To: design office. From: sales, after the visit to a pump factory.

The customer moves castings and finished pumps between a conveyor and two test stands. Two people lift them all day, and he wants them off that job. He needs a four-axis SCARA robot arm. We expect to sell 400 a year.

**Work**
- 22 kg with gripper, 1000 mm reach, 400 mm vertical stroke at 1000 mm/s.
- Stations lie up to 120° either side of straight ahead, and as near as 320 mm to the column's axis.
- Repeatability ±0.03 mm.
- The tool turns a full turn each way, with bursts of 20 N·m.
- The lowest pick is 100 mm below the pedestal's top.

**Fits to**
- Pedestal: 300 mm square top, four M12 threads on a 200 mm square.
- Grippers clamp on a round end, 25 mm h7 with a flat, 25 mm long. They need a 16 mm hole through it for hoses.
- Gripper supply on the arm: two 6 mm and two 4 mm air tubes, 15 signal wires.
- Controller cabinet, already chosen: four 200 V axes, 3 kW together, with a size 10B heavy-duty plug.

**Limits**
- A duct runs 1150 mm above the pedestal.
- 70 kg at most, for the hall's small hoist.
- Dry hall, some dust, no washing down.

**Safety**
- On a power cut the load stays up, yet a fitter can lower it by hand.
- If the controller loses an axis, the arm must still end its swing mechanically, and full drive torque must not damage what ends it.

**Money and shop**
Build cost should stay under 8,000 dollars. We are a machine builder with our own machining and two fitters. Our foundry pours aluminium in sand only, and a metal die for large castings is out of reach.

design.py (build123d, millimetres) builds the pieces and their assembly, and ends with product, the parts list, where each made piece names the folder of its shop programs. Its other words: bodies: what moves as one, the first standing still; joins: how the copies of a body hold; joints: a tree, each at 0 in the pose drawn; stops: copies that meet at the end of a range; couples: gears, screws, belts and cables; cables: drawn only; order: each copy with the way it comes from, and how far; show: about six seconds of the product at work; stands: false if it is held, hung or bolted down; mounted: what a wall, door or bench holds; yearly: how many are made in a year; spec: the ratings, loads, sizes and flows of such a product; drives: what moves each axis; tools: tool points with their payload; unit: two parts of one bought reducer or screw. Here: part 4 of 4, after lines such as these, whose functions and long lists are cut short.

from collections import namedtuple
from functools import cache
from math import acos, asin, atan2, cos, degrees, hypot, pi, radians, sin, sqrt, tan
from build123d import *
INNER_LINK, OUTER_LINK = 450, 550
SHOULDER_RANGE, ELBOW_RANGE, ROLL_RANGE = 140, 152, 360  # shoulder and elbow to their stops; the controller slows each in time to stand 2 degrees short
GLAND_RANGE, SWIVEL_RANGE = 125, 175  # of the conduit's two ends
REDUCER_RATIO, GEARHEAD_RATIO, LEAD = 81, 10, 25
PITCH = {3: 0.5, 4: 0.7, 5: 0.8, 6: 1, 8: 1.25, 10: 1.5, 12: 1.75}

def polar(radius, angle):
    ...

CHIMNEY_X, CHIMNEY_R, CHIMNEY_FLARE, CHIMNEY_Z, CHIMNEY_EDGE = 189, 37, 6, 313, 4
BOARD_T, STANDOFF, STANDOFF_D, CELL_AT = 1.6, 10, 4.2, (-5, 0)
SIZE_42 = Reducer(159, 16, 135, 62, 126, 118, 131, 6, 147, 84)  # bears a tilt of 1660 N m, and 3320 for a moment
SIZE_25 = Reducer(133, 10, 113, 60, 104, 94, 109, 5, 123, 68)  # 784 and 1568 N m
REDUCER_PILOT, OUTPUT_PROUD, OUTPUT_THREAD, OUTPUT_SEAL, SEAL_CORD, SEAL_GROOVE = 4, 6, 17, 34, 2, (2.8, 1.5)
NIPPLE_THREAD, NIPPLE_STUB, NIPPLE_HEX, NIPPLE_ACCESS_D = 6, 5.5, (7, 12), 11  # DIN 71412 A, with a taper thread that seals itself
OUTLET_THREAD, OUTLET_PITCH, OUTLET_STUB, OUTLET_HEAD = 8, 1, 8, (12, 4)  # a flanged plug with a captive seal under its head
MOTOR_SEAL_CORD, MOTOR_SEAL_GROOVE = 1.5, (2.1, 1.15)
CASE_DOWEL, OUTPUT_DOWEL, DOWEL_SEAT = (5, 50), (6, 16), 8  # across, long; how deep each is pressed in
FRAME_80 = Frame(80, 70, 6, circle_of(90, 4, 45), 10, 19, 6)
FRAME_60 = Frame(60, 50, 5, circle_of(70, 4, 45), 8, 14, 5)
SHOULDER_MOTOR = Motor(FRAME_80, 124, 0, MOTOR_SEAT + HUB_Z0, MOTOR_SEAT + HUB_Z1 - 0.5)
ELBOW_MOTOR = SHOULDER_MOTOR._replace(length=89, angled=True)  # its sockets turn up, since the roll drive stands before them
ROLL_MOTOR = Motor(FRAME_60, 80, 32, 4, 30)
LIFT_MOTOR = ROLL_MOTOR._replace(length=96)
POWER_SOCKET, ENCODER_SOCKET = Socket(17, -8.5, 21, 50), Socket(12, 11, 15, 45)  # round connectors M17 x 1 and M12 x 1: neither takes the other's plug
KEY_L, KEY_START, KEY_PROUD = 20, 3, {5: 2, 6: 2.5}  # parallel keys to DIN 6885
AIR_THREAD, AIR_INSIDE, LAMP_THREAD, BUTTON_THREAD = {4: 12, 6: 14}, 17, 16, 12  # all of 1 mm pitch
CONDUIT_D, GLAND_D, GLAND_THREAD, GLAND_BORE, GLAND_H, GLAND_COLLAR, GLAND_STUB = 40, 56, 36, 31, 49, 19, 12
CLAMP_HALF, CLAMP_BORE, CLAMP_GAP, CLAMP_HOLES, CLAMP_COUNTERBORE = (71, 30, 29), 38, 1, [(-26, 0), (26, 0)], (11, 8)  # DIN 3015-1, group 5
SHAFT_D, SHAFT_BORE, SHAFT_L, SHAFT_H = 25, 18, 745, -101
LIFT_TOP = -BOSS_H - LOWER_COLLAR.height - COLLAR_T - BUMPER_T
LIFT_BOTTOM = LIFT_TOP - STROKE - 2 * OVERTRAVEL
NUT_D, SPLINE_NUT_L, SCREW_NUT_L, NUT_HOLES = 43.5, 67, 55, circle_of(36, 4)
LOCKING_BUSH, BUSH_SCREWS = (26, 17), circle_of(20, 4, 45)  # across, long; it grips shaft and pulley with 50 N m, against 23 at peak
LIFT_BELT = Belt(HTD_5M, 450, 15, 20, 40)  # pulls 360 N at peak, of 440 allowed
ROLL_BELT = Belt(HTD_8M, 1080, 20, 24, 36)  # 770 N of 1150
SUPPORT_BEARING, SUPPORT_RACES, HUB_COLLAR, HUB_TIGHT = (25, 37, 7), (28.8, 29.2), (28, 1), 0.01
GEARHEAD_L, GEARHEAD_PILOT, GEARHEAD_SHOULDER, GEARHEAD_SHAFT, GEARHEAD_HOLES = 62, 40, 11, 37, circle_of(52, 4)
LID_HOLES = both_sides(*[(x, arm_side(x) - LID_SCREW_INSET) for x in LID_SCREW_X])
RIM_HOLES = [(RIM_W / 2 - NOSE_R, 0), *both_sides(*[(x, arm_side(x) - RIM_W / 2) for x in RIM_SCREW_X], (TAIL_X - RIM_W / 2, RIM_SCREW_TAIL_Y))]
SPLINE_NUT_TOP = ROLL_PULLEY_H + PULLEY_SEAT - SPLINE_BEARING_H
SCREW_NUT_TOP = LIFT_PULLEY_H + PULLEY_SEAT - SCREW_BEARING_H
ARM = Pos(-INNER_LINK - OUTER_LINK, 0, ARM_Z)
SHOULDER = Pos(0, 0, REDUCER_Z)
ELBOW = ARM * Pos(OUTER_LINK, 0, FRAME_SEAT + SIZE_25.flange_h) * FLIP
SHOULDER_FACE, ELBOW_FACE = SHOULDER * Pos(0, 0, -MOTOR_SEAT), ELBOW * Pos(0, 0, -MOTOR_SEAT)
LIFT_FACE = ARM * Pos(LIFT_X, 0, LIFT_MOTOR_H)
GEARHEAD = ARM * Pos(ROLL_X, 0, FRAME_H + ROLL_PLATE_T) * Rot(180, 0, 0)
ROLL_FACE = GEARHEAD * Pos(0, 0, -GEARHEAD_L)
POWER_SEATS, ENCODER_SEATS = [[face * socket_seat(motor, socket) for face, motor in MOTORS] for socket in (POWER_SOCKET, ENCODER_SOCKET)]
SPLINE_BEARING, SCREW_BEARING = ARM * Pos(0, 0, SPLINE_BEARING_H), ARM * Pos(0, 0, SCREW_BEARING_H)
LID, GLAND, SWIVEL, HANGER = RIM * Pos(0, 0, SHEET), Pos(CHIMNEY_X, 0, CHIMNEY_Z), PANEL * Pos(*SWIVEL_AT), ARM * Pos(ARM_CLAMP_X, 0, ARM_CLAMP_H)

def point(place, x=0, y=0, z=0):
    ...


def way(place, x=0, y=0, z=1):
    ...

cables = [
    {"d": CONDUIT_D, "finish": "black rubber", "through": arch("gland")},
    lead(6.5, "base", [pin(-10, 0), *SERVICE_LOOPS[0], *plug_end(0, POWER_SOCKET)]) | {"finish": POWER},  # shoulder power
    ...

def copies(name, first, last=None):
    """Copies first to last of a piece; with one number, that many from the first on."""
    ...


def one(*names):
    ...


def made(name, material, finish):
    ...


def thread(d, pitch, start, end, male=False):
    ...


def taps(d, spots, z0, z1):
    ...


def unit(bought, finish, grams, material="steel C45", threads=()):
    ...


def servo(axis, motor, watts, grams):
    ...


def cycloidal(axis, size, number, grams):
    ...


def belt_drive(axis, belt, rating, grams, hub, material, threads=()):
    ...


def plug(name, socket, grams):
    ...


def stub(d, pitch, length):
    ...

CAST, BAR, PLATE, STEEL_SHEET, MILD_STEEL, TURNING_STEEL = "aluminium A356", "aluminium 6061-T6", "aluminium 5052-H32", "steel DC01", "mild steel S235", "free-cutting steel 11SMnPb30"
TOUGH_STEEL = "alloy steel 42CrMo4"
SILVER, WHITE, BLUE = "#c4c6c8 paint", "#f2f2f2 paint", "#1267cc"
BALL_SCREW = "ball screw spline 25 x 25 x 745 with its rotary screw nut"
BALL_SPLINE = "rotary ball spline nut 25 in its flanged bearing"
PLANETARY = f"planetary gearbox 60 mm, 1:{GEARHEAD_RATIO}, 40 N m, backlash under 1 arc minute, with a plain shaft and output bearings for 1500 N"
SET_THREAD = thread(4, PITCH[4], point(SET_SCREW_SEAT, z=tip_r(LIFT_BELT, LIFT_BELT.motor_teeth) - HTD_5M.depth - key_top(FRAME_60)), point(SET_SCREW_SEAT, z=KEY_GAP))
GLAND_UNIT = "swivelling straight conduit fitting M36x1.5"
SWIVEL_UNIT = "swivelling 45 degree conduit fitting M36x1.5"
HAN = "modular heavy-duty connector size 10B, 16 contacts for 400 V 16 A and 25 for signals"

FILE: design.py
# Cap screws are of class 12.9. Those that bear on metal are set with medium threadlocker, but for the earth lugs'; shoulder screws to 10 N m, elbow screws to 6,
# output screws to 74, the stops' and the strikers' to 50, the guard's to 30, and the harness clamps' until the halves are 1 mm apart.
# Rim, panel and cap screws bear on PC-ABS, which threadlocker cracks: they have a dry nylon patch, and are set to 0.25 N m.
STANDARD = {
    "Large motor screw": "ISO4762 M6x20", "Shaft screw": "ISO4762 M6x25", "Flange screw": "ISO4762 M4x20", "Shoulder screw": "ISO4762 M6x70", "Elbow screw": "ISO4762 M5x45",
    "Output screw": "ISO4762 M10x30", "Shoulder stop screw": "ISO4762 M10x45", "Striker screw": "ISO4762 M12x30", "Guard screw": "ISO4762 M8x30", "Eye plug": "ISO7380 M8x12",
    "Case dowel": "ISO2338 {}x{}".format(*CASE_DOWEL), "Output dowel": "ISO2338 {}x{}".format(*OUTPUT_DOWEL),
    "Plate screw": "ISO7380 M4x10", "Panel screw": "ISO7380 M4x8", "Connector screw": "ISO4762 M4x8", "Earth screw": "ISO4762 M4x6", "Bonding screw": "ISO4762 M4x10", "Cap screw": "ISO4762 M4x12",
    "Top plate screw": "ISO10642 M3x8", "Housing screw": "ISO4762 M5x20", "Bearing screw": "ISO4762 M4x12", "Pulley screw": "ISO4762 M5x25",
    "Tower screw": "ISO4762 M6x25", "Bridge screw": "ISO4762 M4x40", "Lid screw": "ISO4762 M5x16", "Slot washer": "ISO7089 M5", "Mount screw": "ISO4762 M5x16",
    "Lift motor screw": "ISO4762 M5x12", "Gearhead screw": "ISO7380 M5x16", "Roll motor screw": "ISO4762 M5x16",
    "Support screw": "ISO4762 M5x35", "Clamp screw": "ISO4762 M6x60", "Support bearing inner ring": "BEARING 6805", "Support bearing outer ring": "BEARING 6805",
    "Pulley set screw": "ISO4026 M4x4", "Collar screw": "ISO4762 M5x16", "Rim screw": "ISO7380 M3x16", "Stud": "STUD M4x12", "Nut": "ISO4032 M4",
    "Standoff": f"STANDOFF M3x{STANDOFF}", "Small screw": "ISO7380 M3x6",
    "Shoulder O-ring": f"ORING {SIZE_42.seal}x{SEAL_CORD}", "Elbow O-ring": f"ORING {SIZE_25.seal}x{SEAL_CORD}", "Output O-ring": f"ORING {OUTPUT_SEAL}x{SEAL_CORD}",
    "Motor O-ring": f"ORING {FRAME_80.pilot_d}x{MOTOR_SEAL_CORD}",
}
IN_VIEW = ("Guard screw", "Shoulder screw", "Shoulder stop screw", "Striker screw", "Eye plug", "Plate screw", "Panel screw", "Connector screw", "Earth screw", "Top plate screw", "Rim screw", "Small screw")
pieces = {
    **made("Base", CAST, SILVER), **made("Conduit guard", BAR, SILVER), **made("Frame", CAST, WHITE), **made("Nut tower", CAST, "aluminium"),
    **made("Inner arm", "aluminium 6063-T6", SILVER), **made("Top plate", PLATE, "#8c8e90 paint"), **made("Front plate", PLATE, "#8c8e90 paint"), **made("Access cover", PLATE, SILVER), **made("Frame lid", PLATE, "aluminium"),
    **made("End cap", "PC-ABS", "#c4c6c8 plastic"), **made("Cover", "PC-ABS V0", "#f2f2f2 plastic"),
    **made("Rim band", PLATE, BLUE + " paint"), **made("Turret ring", "ABS", BLUE + " plastic"), **made("User panel", MILD_STEEL, "#505153 paint"),
    **made("Bumper", "rubber NBR", "black rubber"), **made("Stop buffer", "TPU", "black rubber"), **made("Battery board", "FR4", "green plastic"), **made("Brake board", "FR4", "green plastic"),
    **{k: v for name in ("Shoulder flange", "Elbow flange", "Shoulder ring", "Elbow ring", "Spline housing", "Lift pulley", "Roll pulley", "Stop bridge", "Lift support") for k, v in made(name, BAR, "aluminium").items()},
    **{k: v for name in ("Bottom plate", "Panel bracket", "Harness bracket", "Lift pulley flange", "Roll pulley flange") for k, v in made(name, STEEL_SHEET, "zinc steel").items()},
    **{k: v for name in ("Rear panel", "Lift bracket", "Roll plate", "Shoulder clamp ring", "Elbow clamp ring") for k, v in made(name, MILD_STEEL, "zinc steel").items()},
    **{k: v for name in ("Shoulder stop", "Striker", "Upper collar", "Lower collar") for k, v in made(name, TURNING_STEEL, "nickel").items()},
    **made("Shoulder striker", TOUGH_STEEL, "nickel"), **made("Elbow stop", TOUGH_STEEL, "nickel"),
    **servo("Shoulder", SHOULDER_MOTOR, 1000, (2400, 1050, 150)), **servo("Elbow", ELBOW_MOTOR, 600, (1500, 700, 150)),
    **servo("Lift", LIFT_MOTOR, 600, (1100, 450, 100, 450)), **servo("Roll", ROLL_MOTOR, 400, (850, 350, 100, 450)),
    **cycloidal("Shoulder", SIZE_42, 42, (2150, 4150, 180)), **cycloidal("Elbow", SIZE_25, 25, (1350, 2450, 180)),
    "Gearhead housing": unit(PLANETARY, "blackened steel", 620, threads=taps(5, GEARHEAD_HOLES, 0, -12) + taps(5, FRAME_60.bolts, -GEARHEAD_L, 12 - GEARHEAD_L)),
    "Gearhead carrier": unit(PLANETARY, "steel", 200), "Gearhead sun": unit(PLANETARY, "steel", 100),
    "Shaft": unit(BALL_SCREW, "chrome", 1230, "bearing steel 100Cr6"), "Screw nut bearing": unit(BALL_SCREW, "steel", 200, "bearing steel 100Cr6"),
    "Screw nut": unit(BALL_SCREW, "steel", 310, "bearing steel 100Cr6", taps(5, NUT_HOLES, SCREW_NUT_TOP, SCREW_NUT_TOP - 11)),
    "Spline nut bearing": unit(BALL_SPLINE, "steel", 200, "bearing steel 100Cr6"),
    "Spline nut": unit(BALL_SPLINE, "steel", 290, "bearing steel 100Cr6", taps(5, NUT_HOLES, SPLINE_NUT_TOP, SPLINE_NUT_TOP - 11)),
    **belt_drive("Lift", LIFT_BELT, 440, (28, 115), f"keyed bore {FRAME_60.shaft_d}, hub {SUPPORT_BEARING[0]} k5", "steel C45", [SET_THREAD]),
    **belt_drive("Roll", ROLL_BELT, 1150, (120, 160), f"bore {FRAME_60.shaft_d} and {LOCKING_BUSH[0]} H8", BAR),
    "Locking bush": unit(f"keyless cone clamp bush {FRAME_60.shaft_d} x {LOCKING_BUSH[0]}, 50 N m, four M3 screws at 2.2 N m", "steel", 45),
    "Grease nipple": unit("grease nipple DIN 71412 A, M6x1 taper, 24 long", "zinc steel", 5, TURNING_STEEL, stub(NIPPLE_THREAD, PITCH[NIPPLE_THREAD], NIPPLE_STUB)),
    "Grease plug": unit("flanged screw plug M8x1 with captive NBR seal", "zinc steel", 6, TURNING_STEEL, stub(OUTLET_THREAD, OUTLET_PITCH, OUTLET_STUB)),
    "Large key": unit(f"parallel key DIN 6885 A 6 x 6 x {KEY_L}", "steel", 5), "Small key": unit(f"parallel key DIN 6885 A 5 x 5 x {KEY_L}", "steel", 4),
    "Power plug": plug("keyed servo power plug M17, screw-locked, 630 V 20 A", POWER_SOCKET, 50), "Encoder plug": plug("keyed encoder plug M12, 8 poles, screw-locked, 30 V 2 A", ENCODER_SOCKET, 22),
    "Connector housing": unit(HAN, "#9a9c9e paint", 220, "aluminium A380"), "Connector hood": unit(HAN, "#9a9c9e paint", 250, "aluminium A380"),
    "Base gland": unit(GLAND_UNIT, "black plastic", 22, "PA6", stub(GLAND_THREAD, 1.5, GLAND_STUB)), "Gland nut": unit(GLAND_UNIT, "black plastic", 45, "PA6"),
    "Swivel base": unit(SWIVEL_UNIT, "black plastic", 45, "PA6", stub(GLAND_THREAD, 1.5, GLAND_STUB)), "Swivel elbow": unit(SWIVEL_UNIT, "black plastic", 70, "PA6"),
    "Swivel lock nut": unit("lock nut M36x1.5", "nickel", 25, "brass C360", [thread(GLAND_THREAD, 1.5, (0, 0, 0), (0, 0, 6))]),
    "Small air fitting": unit("push-in bulkhead union for 4 mm tube, 10 bar", "nickel", 16, "brass C360", stub(AIR_THREAD[4], 1, AIR_INSIDE)),
    "Large air fitting": unit("push-in bulkhead union for 6 mm tube, 10 bar", BLUE + " plastic", 18, "PBT-GF30", stub(AIR_THREAD[6], 1, AIR_INSIDE)),
    "Lamp": unit("LED indicator lamp 24 V 0.5 W", "#f0903c plastic", 14, "PC", stub(LAMP_THREAD, 1, AIR_INSIDE)),
    "Release button": unit("push button switch 24 V 2 A", "white plastic", 6, "PC", stub(BUTTON_THREAD, 1, AIR_INSIDE)),
    "User socket": unit("D-sub socket, 15 poles, 30 V 3 A", "#35508a plastic", 10, "PBT-GF30"), "Jack post": unit("D-sub jack post, M3 stud, 4-40 UNC inside", "nickel", 1, "brass C360", stub(3, PITCH[3], 6)),
    "Toothed washer": unit("toothed lock washer DIN 6798 A 4.3", "zinc steel", 0.2, "spring steel"),
    "Bracket tie": unit("cable tie 4.8 x 120", "black plastic", 1, "PA6"), "Grommet": unit(f"slit multi-hole cable insert with two lips, for a {CLAMP_BORE} mm clamp", "black rubber", 42, "rubber NBR"),
    "Harness clamp": unit(f"half of a pipe clamp DIN 3015-1, group 5, bore {CLAMP_BORE}", "green plastic", 25, "PP"),
    "Earth lug": unit("ring terminal M4, 2.5 mm2", "tin", 1, "copper"),
    **{name: {"bought": standard, **({"finish": "zinc steel"} if name in IN_VIEW else {})} for name, standard in STANDARD.items()},
}

moving = {
    "shoulder rotor": one("Shoulder rotor", "Shoulder input gear", "Large key-1", "Shaft screw-1"),
    "inner arm": [
        *one("Inner arm", "Shoulder reducer carrier", "Elbow reducer carrier", "Shoulder clamp ring", "Elbow clamp ring"), *copies("Output O-ring", 2), *copies("Output dowel", 2), *copies("Output screw", 16),
        *one("Top plate", "Front plate", "Access cover", "Shoulder striker", "Stop buffer-1", "Grease plug-1", "Grease nipple-2"), *copies("End cap", 2), *copies("Cap screw", 8), *copies("Top plate screw", 6), *copies("Plate screw", 5, 8), *copies("Elbow stop", 2)],
    "elbow rotor": one("Elbow rotor", "Elbow input gear", "Large key-2", "Shaft screw-2"),
    "outer arm": [
        *one("Frame", "Elbow ring", "Elbow flange", "Elbow reducer case", "Elbow stator", "Elbow encoder", "Elbow O-ring", "Motor O-ring-2", "Case dowel-2", "Striker", "Striker screw", "Stop buffer-2", "Grease plug-2"),
        *copies("Large motor screw", 5, 8), *copies("Flange screw", 3, 4), *copies("Elbow screw", 16),
        *one("Spline housing", "Spline nut bearing", "Nut tower", "Screw nut bearing", "Stop bridge", "Bumper-1"), *copies("Housing screw", 3), *copies("Bearing screw", 12), *copies("Tower screw", 4), *copies("Bridge screw", 2),
        *one("Frame lid", "Lift bracket", "Lift stator", "Lift brake", "Lift encoder", "Lift belt"), *copies("Lid screw", len(LID_HOLES)), *copies("Lift motor screw", 4),
        *one("Lift support", "Support bearing outer ring"), *copies("Support screw", 2),
        *one("Roll plate", "Gearhead housing", "Roll stator", "Roll brake", "Roll encoder", "Roll belt"), *copies("Gearhead screw", 4), *copies("Roll motor screw", 4), *copies("Slot washer", 8), *copies("Mount screw", 12),
        *one("User panel", "Brake board", "Lamp", "Release button", "User socket-2", "Swivel base", "Swivel lock nut", "Earth lug-2", "Toothed washer-2", "Stud-8", "Nut-8"), *copies("Panel bracket", 2), *copies("Stud", 6), *copies("Nut", 6),
        *one("Harness bracket", "Grommet-2", "Bracket tie"), *copies("Harness clamp", 3, 4), *copies("Clamp screw", 3, 4), *copies("Power plug", 2, 4), *copies("Encoder plug", 2, 4),
        *copies("Small air fitting", 3, 4), *copies("Large air fitting", 3, 4), *copies("Standoff", 5, 8), *copies("Small screw", 5, 8), *copies("Jack post", 3, 4),
        *one("Cover", "Rim band", "Turret ring"), *copies("Rim screw", len(RIM_HOLES)), *copies("Panel screw", 4)],
    "spline nut": [*one("Spline nut", "Roll pulley", "Roll pulley flange"), *copies("Pulley screw", 4)],
    "shaft": [*one("Shaft", "Upper collar", "Lower collar", "Bumper-2"), *copies("Collar screw", 2)],
    "screw nut": [*one("Screw nut", "Lift pulley", "Lift pulley flange"), *copies("Pulley screw", 5, 8)],
    "lift rotor": one("Lift rotor", "Lift motor pulley", "Small key-1", "Pulley set screw", "Support bearing inner ring"),
    "roll pinion": one("Gearhead carrier", "Roll motor pulley", "Locking bush"),
    "roll rotor": one("Roll rotor", "Gearhead sun", "Small key-2"),
    "gland": one("Gland nut"),
    "swivel": one("Swivel elbow"),
}


def hinge(name, parent, child, place, travel=None, **more):
    return {"name": name, "type": "hinge", "on": parent, "moves": child, "at": list(place.position), "axis": [0, 0, 1], **({"range": [-travel, travel]} if travel else {}), **more}


ABOVE, BELOW, BEHIND, AHEAD, FAR, NEAR = [0, 0, 1], [0, 0, -1], [1, 0, 0], [-1, 0, 0], [0, 1, 0], [0, -1, 0]


def put(names, side=None, travel=60):
    return {"put": one(names) if isinstance(names, str) else names, **({"from": side, "travel": travel} if side else {})}


def group(name, *steps):
    return {"group": name, "steps": list(steps)}


def reducer_steps(axis, k, output, back):
    """Reducer and flange of a large joint; output and back are the two ways along it."""
    return [
        put(one(f"{axis} reducer case", f"{axis} reducer carrier")), put([f"Output dowel-{k}"], output), put([f"Output O-ring-{k}"], output),  # grease keeps the O-rings in their grooves
        put(f"{axis} O-ring", back), put(f"{axis} flange", back), put(copies("Flange screw", 2 * k - 1, 2 * k), back)]


def motor_steps(axis, k, output, back):
    """Its motor gets the input gear aside, and is screwed to the flange."""
    motor = group(
        f"{axis.lower()} motor",
        put(one(f"{axis} stator", f"{axis} rotor", f"{axis} encoder")), put([f"Large key-{k}"], BEHIND if k == 1 else AHEAD, 40),
        put(f"{axis} input gear", output), put([f"Shaft screw-{k}"], output), put([f"Motor O-ring-{k}"], output, 80))
    return [motor, put([f"@{axis.lower()} motor"], back, 80), put(copies("Large motor screw", 4 * k - 3, 4 * k), back, 160)]


def clamp_steps(k, side, path):
    """The harness is laid in its grommet between the two halves, which the screws draw together; side is where they come from."""
    return [put([f"Harness clamp-{2 * k - 1}"], BEHIND, 100), {"put": [f"Grommet-{k}"], "path": path}, {"put": [f"Harness clamp-{2 * k}"], "path": path}, put(copies("Clamp screw", 2 * k - 1, 2 * k), side, 100)]


order = [
    put("Base"), *[{"put": [name], "path": [[0, 0, 20], [80, 0, 0]]} for name in ("Toothed washer-3", "Earth lug-3")], put("Bonding screw", ABOVE, 300), put("Case dowel-1", ABOVE),
    group("shoulder unit", *reducer_steps("Shoulder", 1, ABOVE, BELOW), *motor_steps("Shoulder", 1, ABOVE, BELOW)),
    put(["@shoulder unit"], ABOVE, 260), put("Shoulder ring", ABOVE, 80), put(copies("Shoulder screw", 16), ABOVE, 110),
    put(copies("Shoulder stop", 2), ABOVE), put(copies("Shoulder stop screw", 2), ABOVE), put(copies("Eye plug", 2), ABOVE), put("Grease nipple-1", FAR),
    put(one("Base gland", "Gland nut"), ABOVE), *clamp_steps(1, BEHIND, [[100, 0, 0]]),
    put(one("Power plug-1", "Encoder plug-1"), BEHIND, 200), put("Bottom plate", BELOW), put(copies("Plate screw", 4), BELOW),
    group("rear panel",
          put("Rear panel"), put([*copies("Standoff", 4), "Stud-7"], BEHIND, 20), put("Toothed washer-1", AHEAD), put("Earth lug-1", AHEAD), put("Nut-7", AHEAD), put("Battery board", AHEAD), put(copies("Small screw", 4), AHEAD),
          put([*copies("Small air fitting", 2), *copies("Large air fitting", 2), "User socket-1", "Earth screw-1"], BEHIND), put(copies("Jack post", 2), BEHIND),
          put(one("Connector housing", "Connector hood"), BEHIND), put(copies("Connector screw", 4), BEHIND, 110)),
    put(["@rear panel"], BEHIND), put(copies("Plate screw", 9, 14), BEHIND, 110),
    put("Conduit guard", BEHIND), put(copies("Guard screw", 4), BEHIND),
    put(copies("Striker", 2, 3), ABOVE), put(copies("Striker screw", 2, 3), ABOVE), put(copies("Stop buffer", 3, 4), ABOVE),
    group("beam", put("Inner arm"), put("Shoulder striker", BELOW, 90), put("Stop buffer-1", BELOW), put("End cap-1", BEHIND), put(copies("Cap screw", 4), BEHIND), put("End cap-2", AHEAD), put(copies("Cap screw", 5, 8), AHEAD)),
    put(["@beam"], ABOVE, 120), put("Shoulder clamp ring", ABOVE, 90), put(copies("Output screw", 8), ABOVE, 110), put("Grease plug-1", ABOVE, 90),
    put(one("Top plate", "Front plate"), ABOVE), put(copies("Top plate screw", 6), ABOVE), put(copies("Elbow stop", 2), ABOVE, 90),
    group("frame",
          put("Frame"), group("elbow unit", *reducer_steps("Elbow", 2, BELOW, ABOVE), put("Case dowel-2", ABOVE), put("Grease plug-2", ABOVE)), put(["@elbow unit"], ABOVE, 130), put("Elbow ring", BELOW),
          put(copies("Elbow screw", 16), ABOVE, 180), *motor_steps("Elbow", 2, BELOW, ABOVE), put("Striker", BELOW), put("Striker screw", BELOW), put("Stop buffer-2", BELOW)),
    put(["@frame"], ABOVE, 100), put("Elbow clamp ring", BELOW, 90), put(copies("Output screw", 9, 16), BELOW, 110), put("Grease nipple-2", BELOW, 90), put("Access cover", BELOW), put(copies("Plate screw", 5, 8), BELOW),
    put("Spline housing", ABOVE, 120), put(copies("Housing screw", 3), ABOVE, 80), put(one("Spline nut bearing", "Spline nut"), ABOVE, 110), put(copies("Bearing screw", 6), ABOVE), put("Roll pulley", ABOVE),
    group("roll unit",
          put(one("Roll stator", "Roll rotor", "Roll brake", "Roll encoder")), put("Small key-2", BEHIND, 40), put(one("Gearhead housing", "Gearhead carrier", "Gearhead sun"), BELOW),
          put(copies("Roll motor screw", 4), ABOVE, 160), put("Roll plate", BELOW), put(copies("Gearhead screw", 4), BELOW),
          put("Roll motor pulley", BELOW), put("Locking bush", BELOW), {"put": ["Roll belt-1"], "in_place": "wound"}),
    # Each belt is hooked on its motor's pulley first, and comes down with it over the nut's pulley, before that has its upper flange.
    put(["@roll unit"], ABOVE), put("Roll pulley flange", ABOVE), put(copies("Pulley screw", 4), ABOVE),
    put(copies("Slot washer", 5, 8), ABOVE), put(copies("Mount screw", 5, 8), ABOVE), put("Frame lid", ABOVE), put(copies("Lid screw", len(LID_HOLES)), ABOVE),
    put("Nut tower", ABOVE), put(copies("Tower screw", 4), ABOVE, 130), put(one("Screw nut bearing", "Screw nut", "Shaft"), ABOVE, 320), put(copies("Bearing screw", 7, 12), ABOVE), put("Lift pulley", ABOVE, 500),
    group("lift unit",
          put(one("Lift stator", "Lift rotor", "Lift brake", "Lift encoder")), put("Lift bracket", ABOVE, 160), put(copies("Lift motor screw", 4), BELOW, 180),
          put("Small key-1", BEHIND), group("lift pinion", put("Lift motor pulley"), put(one("Support bearing inner ring", "Support bearing outer ring"), ABOVE)), put(["@lift pinion"], ABOVE),
          put("Pulley set screw", BEHIND), {"put": ["Lift belt-1"], "in_place": "wound"}, put("Lift support", ABOVE), put(copies("Support screw", 2), ABOVE)),
    put(["@lift unit"], ABOVE, 500), put("Lift pulley flange", ABOVE, 500), put(copies("Pulley screw", 5, 8), ABOVE),
    put(copies("Slot washer", 4), ABOVE, 100), put(copies("Mount screw", 4), ABOVE, 100), put("Stop bridge", ABOVE, 500), put(copies("Bridge screw", 2), ABOVE), put("Bumper-1", ABOVE, 450),
    *[put(name, [round(v, 4) for v in way(seats[1])], 14) for name, seats in (("Power plug-2", POWER_SEATS), ("Encoder plug-2", ENCODER_SEATS))],
    put([*copies("Power plug", 3, 4), *copies("Encoder plug", 3, 4)], BEHIND, 14),
    group("board bracket",
          put("Panel bracket-1"), put([*copies("Standoff", 5, 8), "Stud-8"], FAR, 20), put("Toothed washer-2", NEAR), put("Earth lug-2", NEAR), put("Nut-8", NEAR), put("Brake board", NEAR), put(copies("Small screw", 5, 8), NEAR)),
    group("user panel",
          put("User panel"), put(copies("Stud", 6), ABOVE), put(one("Swivel base", "Swivel elbow"), ABOVE), put("Swivel lock nut", BELOW),
          put([*copies("Small air fitting", 3, 4), *copies("Large air fitting", 3, 4), *one("Lamp", "Release button", "User socket-2")], ABOVE), put(copies("Jack post", 3, 4), ABOVE),
          put(one("Panel bracket-2", "Harness bracket"), BELOW), put(["@board bracket"], BELOW), put(copies("Nut", 6), BELOW, 15)),
    put(["@user panel"], ABOVE, 260), put(copies("Mount screw", 9, 12), ABOVE), *clamp_steps(2, NEAR, [[0, -22, 0], [80, 0, 0]]), {"put": ["Bracket tie-1"], "in_place": "tied"},
    {"put": ["Cover-1"], "path": [[0, 0, 26], [19, 0, 19], [0, 0, 560]]},  # cover and rim band are threaded on the conduit first, and lift off along it with the shaft run down
    put("Turret ring", ABOVE, 420), put("Rim band", ABOVE, 600), put(copies("Rim screw", len(RIM_HOLES)), ABOVE), put(copies("Panel screw", 4), ABOVE),
    put("Upper collar", ABOVE), put("Collar screw-1", FAR), put("Bumper-2", BELOW), put("Lower collar", BELOW), put("Collar screw-2", NEAR),
]


def pose(seconds, **move):
    if "shoulder" in move:
        x, y = polar(INNER_LINK, move["shoulder"])
        move |= {"gland": round(degrees(atan2(y, x + CHIMNEY_X))), "swivel": -move["elbow"]}
    return {"move": move, "seconds": seconds}


product = {
    "name": "Four-axis SCARA robot, 1000 mm reach, 22 kg payload",
    "yearly": 400,
    "pieces": pieces,
    "bodies": {"base": ["Base-1"], **moving},
    "joins": [
        *[[name, "User panel-1", "press"] for name in copies("Stud", 6)],
        *[[name, "Rear panel-1", "press"] for name in ["Stud-7", *copies("Standoff", 4)]],
        *[[name, "Panel bracket-1", "press"] for name in ["Stud-8", *copies("Standoff", 5, 8)]],
        ["Case dowel-1", "Base-1", "press"], ["Case dowel-2", "Elbow reducer case-1", "press"], ["Output dowel-1", "Shoulder reducer carrier-1", "press"], ["Output dowel-2", "Elbow reducer carrier-1", "press"],
        *[[name, "Inner arm-1", "press"] for name in [*copies("Elbow stop", 2), "Shoulder striker-1"]], ["Stop buffer-1", "Shoulder striker-1", "press"], *[[f"Stop buffer-{k + 1}", f"Striker-{k}", "press"] for k in (1, 2, 3)],
        ["Support bearing inner ring-1", "Lift motor pulley-1", "press"], ["Locking bush-1", "Gearhead carrier-1", "clamp"], ["Locking bush-1", "Roll motor pulley-1", "clamp"],
        ["Upper collar-1", "Shaft-1", "clamp"], ["Lower collar-1", "Shaft-1", "clamp"], *[[f"Harness clamp-{2 * k}", f"Grommet-{k}", "clamp"] for k in (1, 2)],
        ["Bumper-1", "Stop bridge-1", "glue"], ["Bumper-2", "Lower collar-1", "glue"], ["Turret ring-1", "Cover-1", "glue"],
    ],
    "joints": [
        hinge("shoulder", "base", "inner arm", SHOULDER, SHOULDER_RANGE),
        hinge("elbow", "inner arm", "outer arm", ELBOW, ELBOW_RANGE),
        hinge("roll", "outer arm", "spline nut", SPLINE_BEARING, ROLL_RANGE),
        {"name": "lift", "type": "slide", "on": "spline nut", "moves": "shaft", "at": list(SPLINE_BEARING.position), "axis": [0, 0, 1], "range": [LIFT_BOTTOM, LIFT_TOP]},
        hinge("shoulder rotor", "base", "shoulder rotor", SHOULDER_FACE),
        hinge("elbow rotor", "outer arm", "elbow rotor", ELBOW_FACE),
        hinge("screw nut", "outer arm", "screw nut", SCREW_BEARING),
        hinge("lift rotor", "outer arm", "lift rotor", LIFT_FACE),
        hinge("roll pinion", "outer arm", "roll pinion", GEARHEAD),
        hinge("roll rotor", "outer arm", "roll rotor", ROLL_FACE),
        hinge("gland", "base", "gland", GLAND, GLAND_RANGE, holds_by="load"),  # the conduit turns these two, and ends their travel
        hinge("swivel", "outer arm", "swivel", SWIVEL, SWIVEL_RANGE, holds_by="load"),
    ],
    "stops": [
        *[{"joint": "shoulder", "at": way_round * SHOULDER_RANGE, "between": ["Stop buffer-1", f"Shoulder stop-{k}"]} for k, way_round in ((1, 1), (2, -1))],
        *[{"joint": "elbow", "at": way_round * ELBOW_RANGE, "between": ["Stop buffer-2", f"Elbow stop-{k}"]} for k, way_round in ((1, 1), (2, -1))],
        {"joint": "lift", "at": LIFT_TOP, "between": ["Bumper-2", "Spline housing-1"]},
        {"joint": "lift", "at": LIFT_BOTTOM, "between": ["Upper collar-1", "Bumper-1"]},
    ],
    "couples": [
        {"follows": "shoulder rotor", "drive": "shoulder", "ratio": REDUCER_RATIO, "between": one("Shoulder input gear", "Shoulder reducer carrier"), "unit": True},
        {"follows": "elbow rotor", "drive": "elbow", "ratio": -REDUCER_RATIO, "between": one("Elbow input gear", "Elbow reducer carrier"), "unit": True},
        {"follows": "screw nut", "drive": "lift", "ratio": -360 / LEAD, "between": one("Screw nut", "Shaft"), "unit": True},  # it also turns 1:1 with the roll, to keep the height
        {"follows": "lift rotor", "drive": "screw nut", "between": one("Lift motor pulley", "Lift pulley"), "belt": "Lift belt-1"},
        {"follows": "roll pinion", "drive": "roll", "between": one("Roll motor pulley", "Roll pulley"), "belt": "Roll belt-1"},
        {"follows": "roll rotor", "drive": "roll pinion", "ratio": GEARHEAD_RATIO, "between": one("Gearhead sun", "Gearhead carrier"), "unit": True},
    ],
    # Motors give 3.18, 1.91, 1.91 and 1.27 N m, and three times that at peak; the reducers pass 75%, the screw 85%, gearhead and belt 90%.
    "drives": [
        {"joint": "shoulder", "by": one("Shoulder stator", "Shoulder rotor"), "rated": 190, "peak": 570, "speed": 273, "brake": False},
        {"joint": "elbow", "by": one("Elbow stator", "Elbow rotor"), "rated": 114, "peak": 340, "speed": 297, "brake": False},
        {"joint": "lift", "by": one("Lift stator", "Lift rotor"), "rated": 800, "peak": 2400, "speed": 1000, "brake": True, "with": "roll"},
        {"joint": "roll", "by": one("Roll stator", "Roll rotor"), "rated": 17, "peak": 35, "speed": 1200, "brake": True},  # its drive holds the peak to 770 N of belt pull
    ],
    "tools": [{"on": "Shaft-1", "at": list(point(ARM, z=SHAFT_H)), "payload_kg": 22}],
    "cables": cables,
    "order": order,
    "show": [
        pose(1.2, shoulder=-35, elbow=80, roll=-45), pose(0.6, lift=-260), pose(0.6, lift=-20),
        pose(1.6, shoulder=70, elbow=-85, roll=270), pose(0.6, lift=-260), pose(0.6, lift=0), pose(1.2, shoulder=0, elbow=0, roll=0),
    ],
    "stands": False,
    "mounted": ["Base-1"],
    "spec": {
        "grams": 54800,
        "volts": 200,
        "watts": 2600,
        "mates": [["Base-1", "holes 200"]],
        "loads": [{"on": "Shaft-1", "newtons": 216, "way": BELOW, "at": list(point(ARM, z=SHAFT_H))}, {"joint": "roll", "newton_metres": 20}],
    },
}
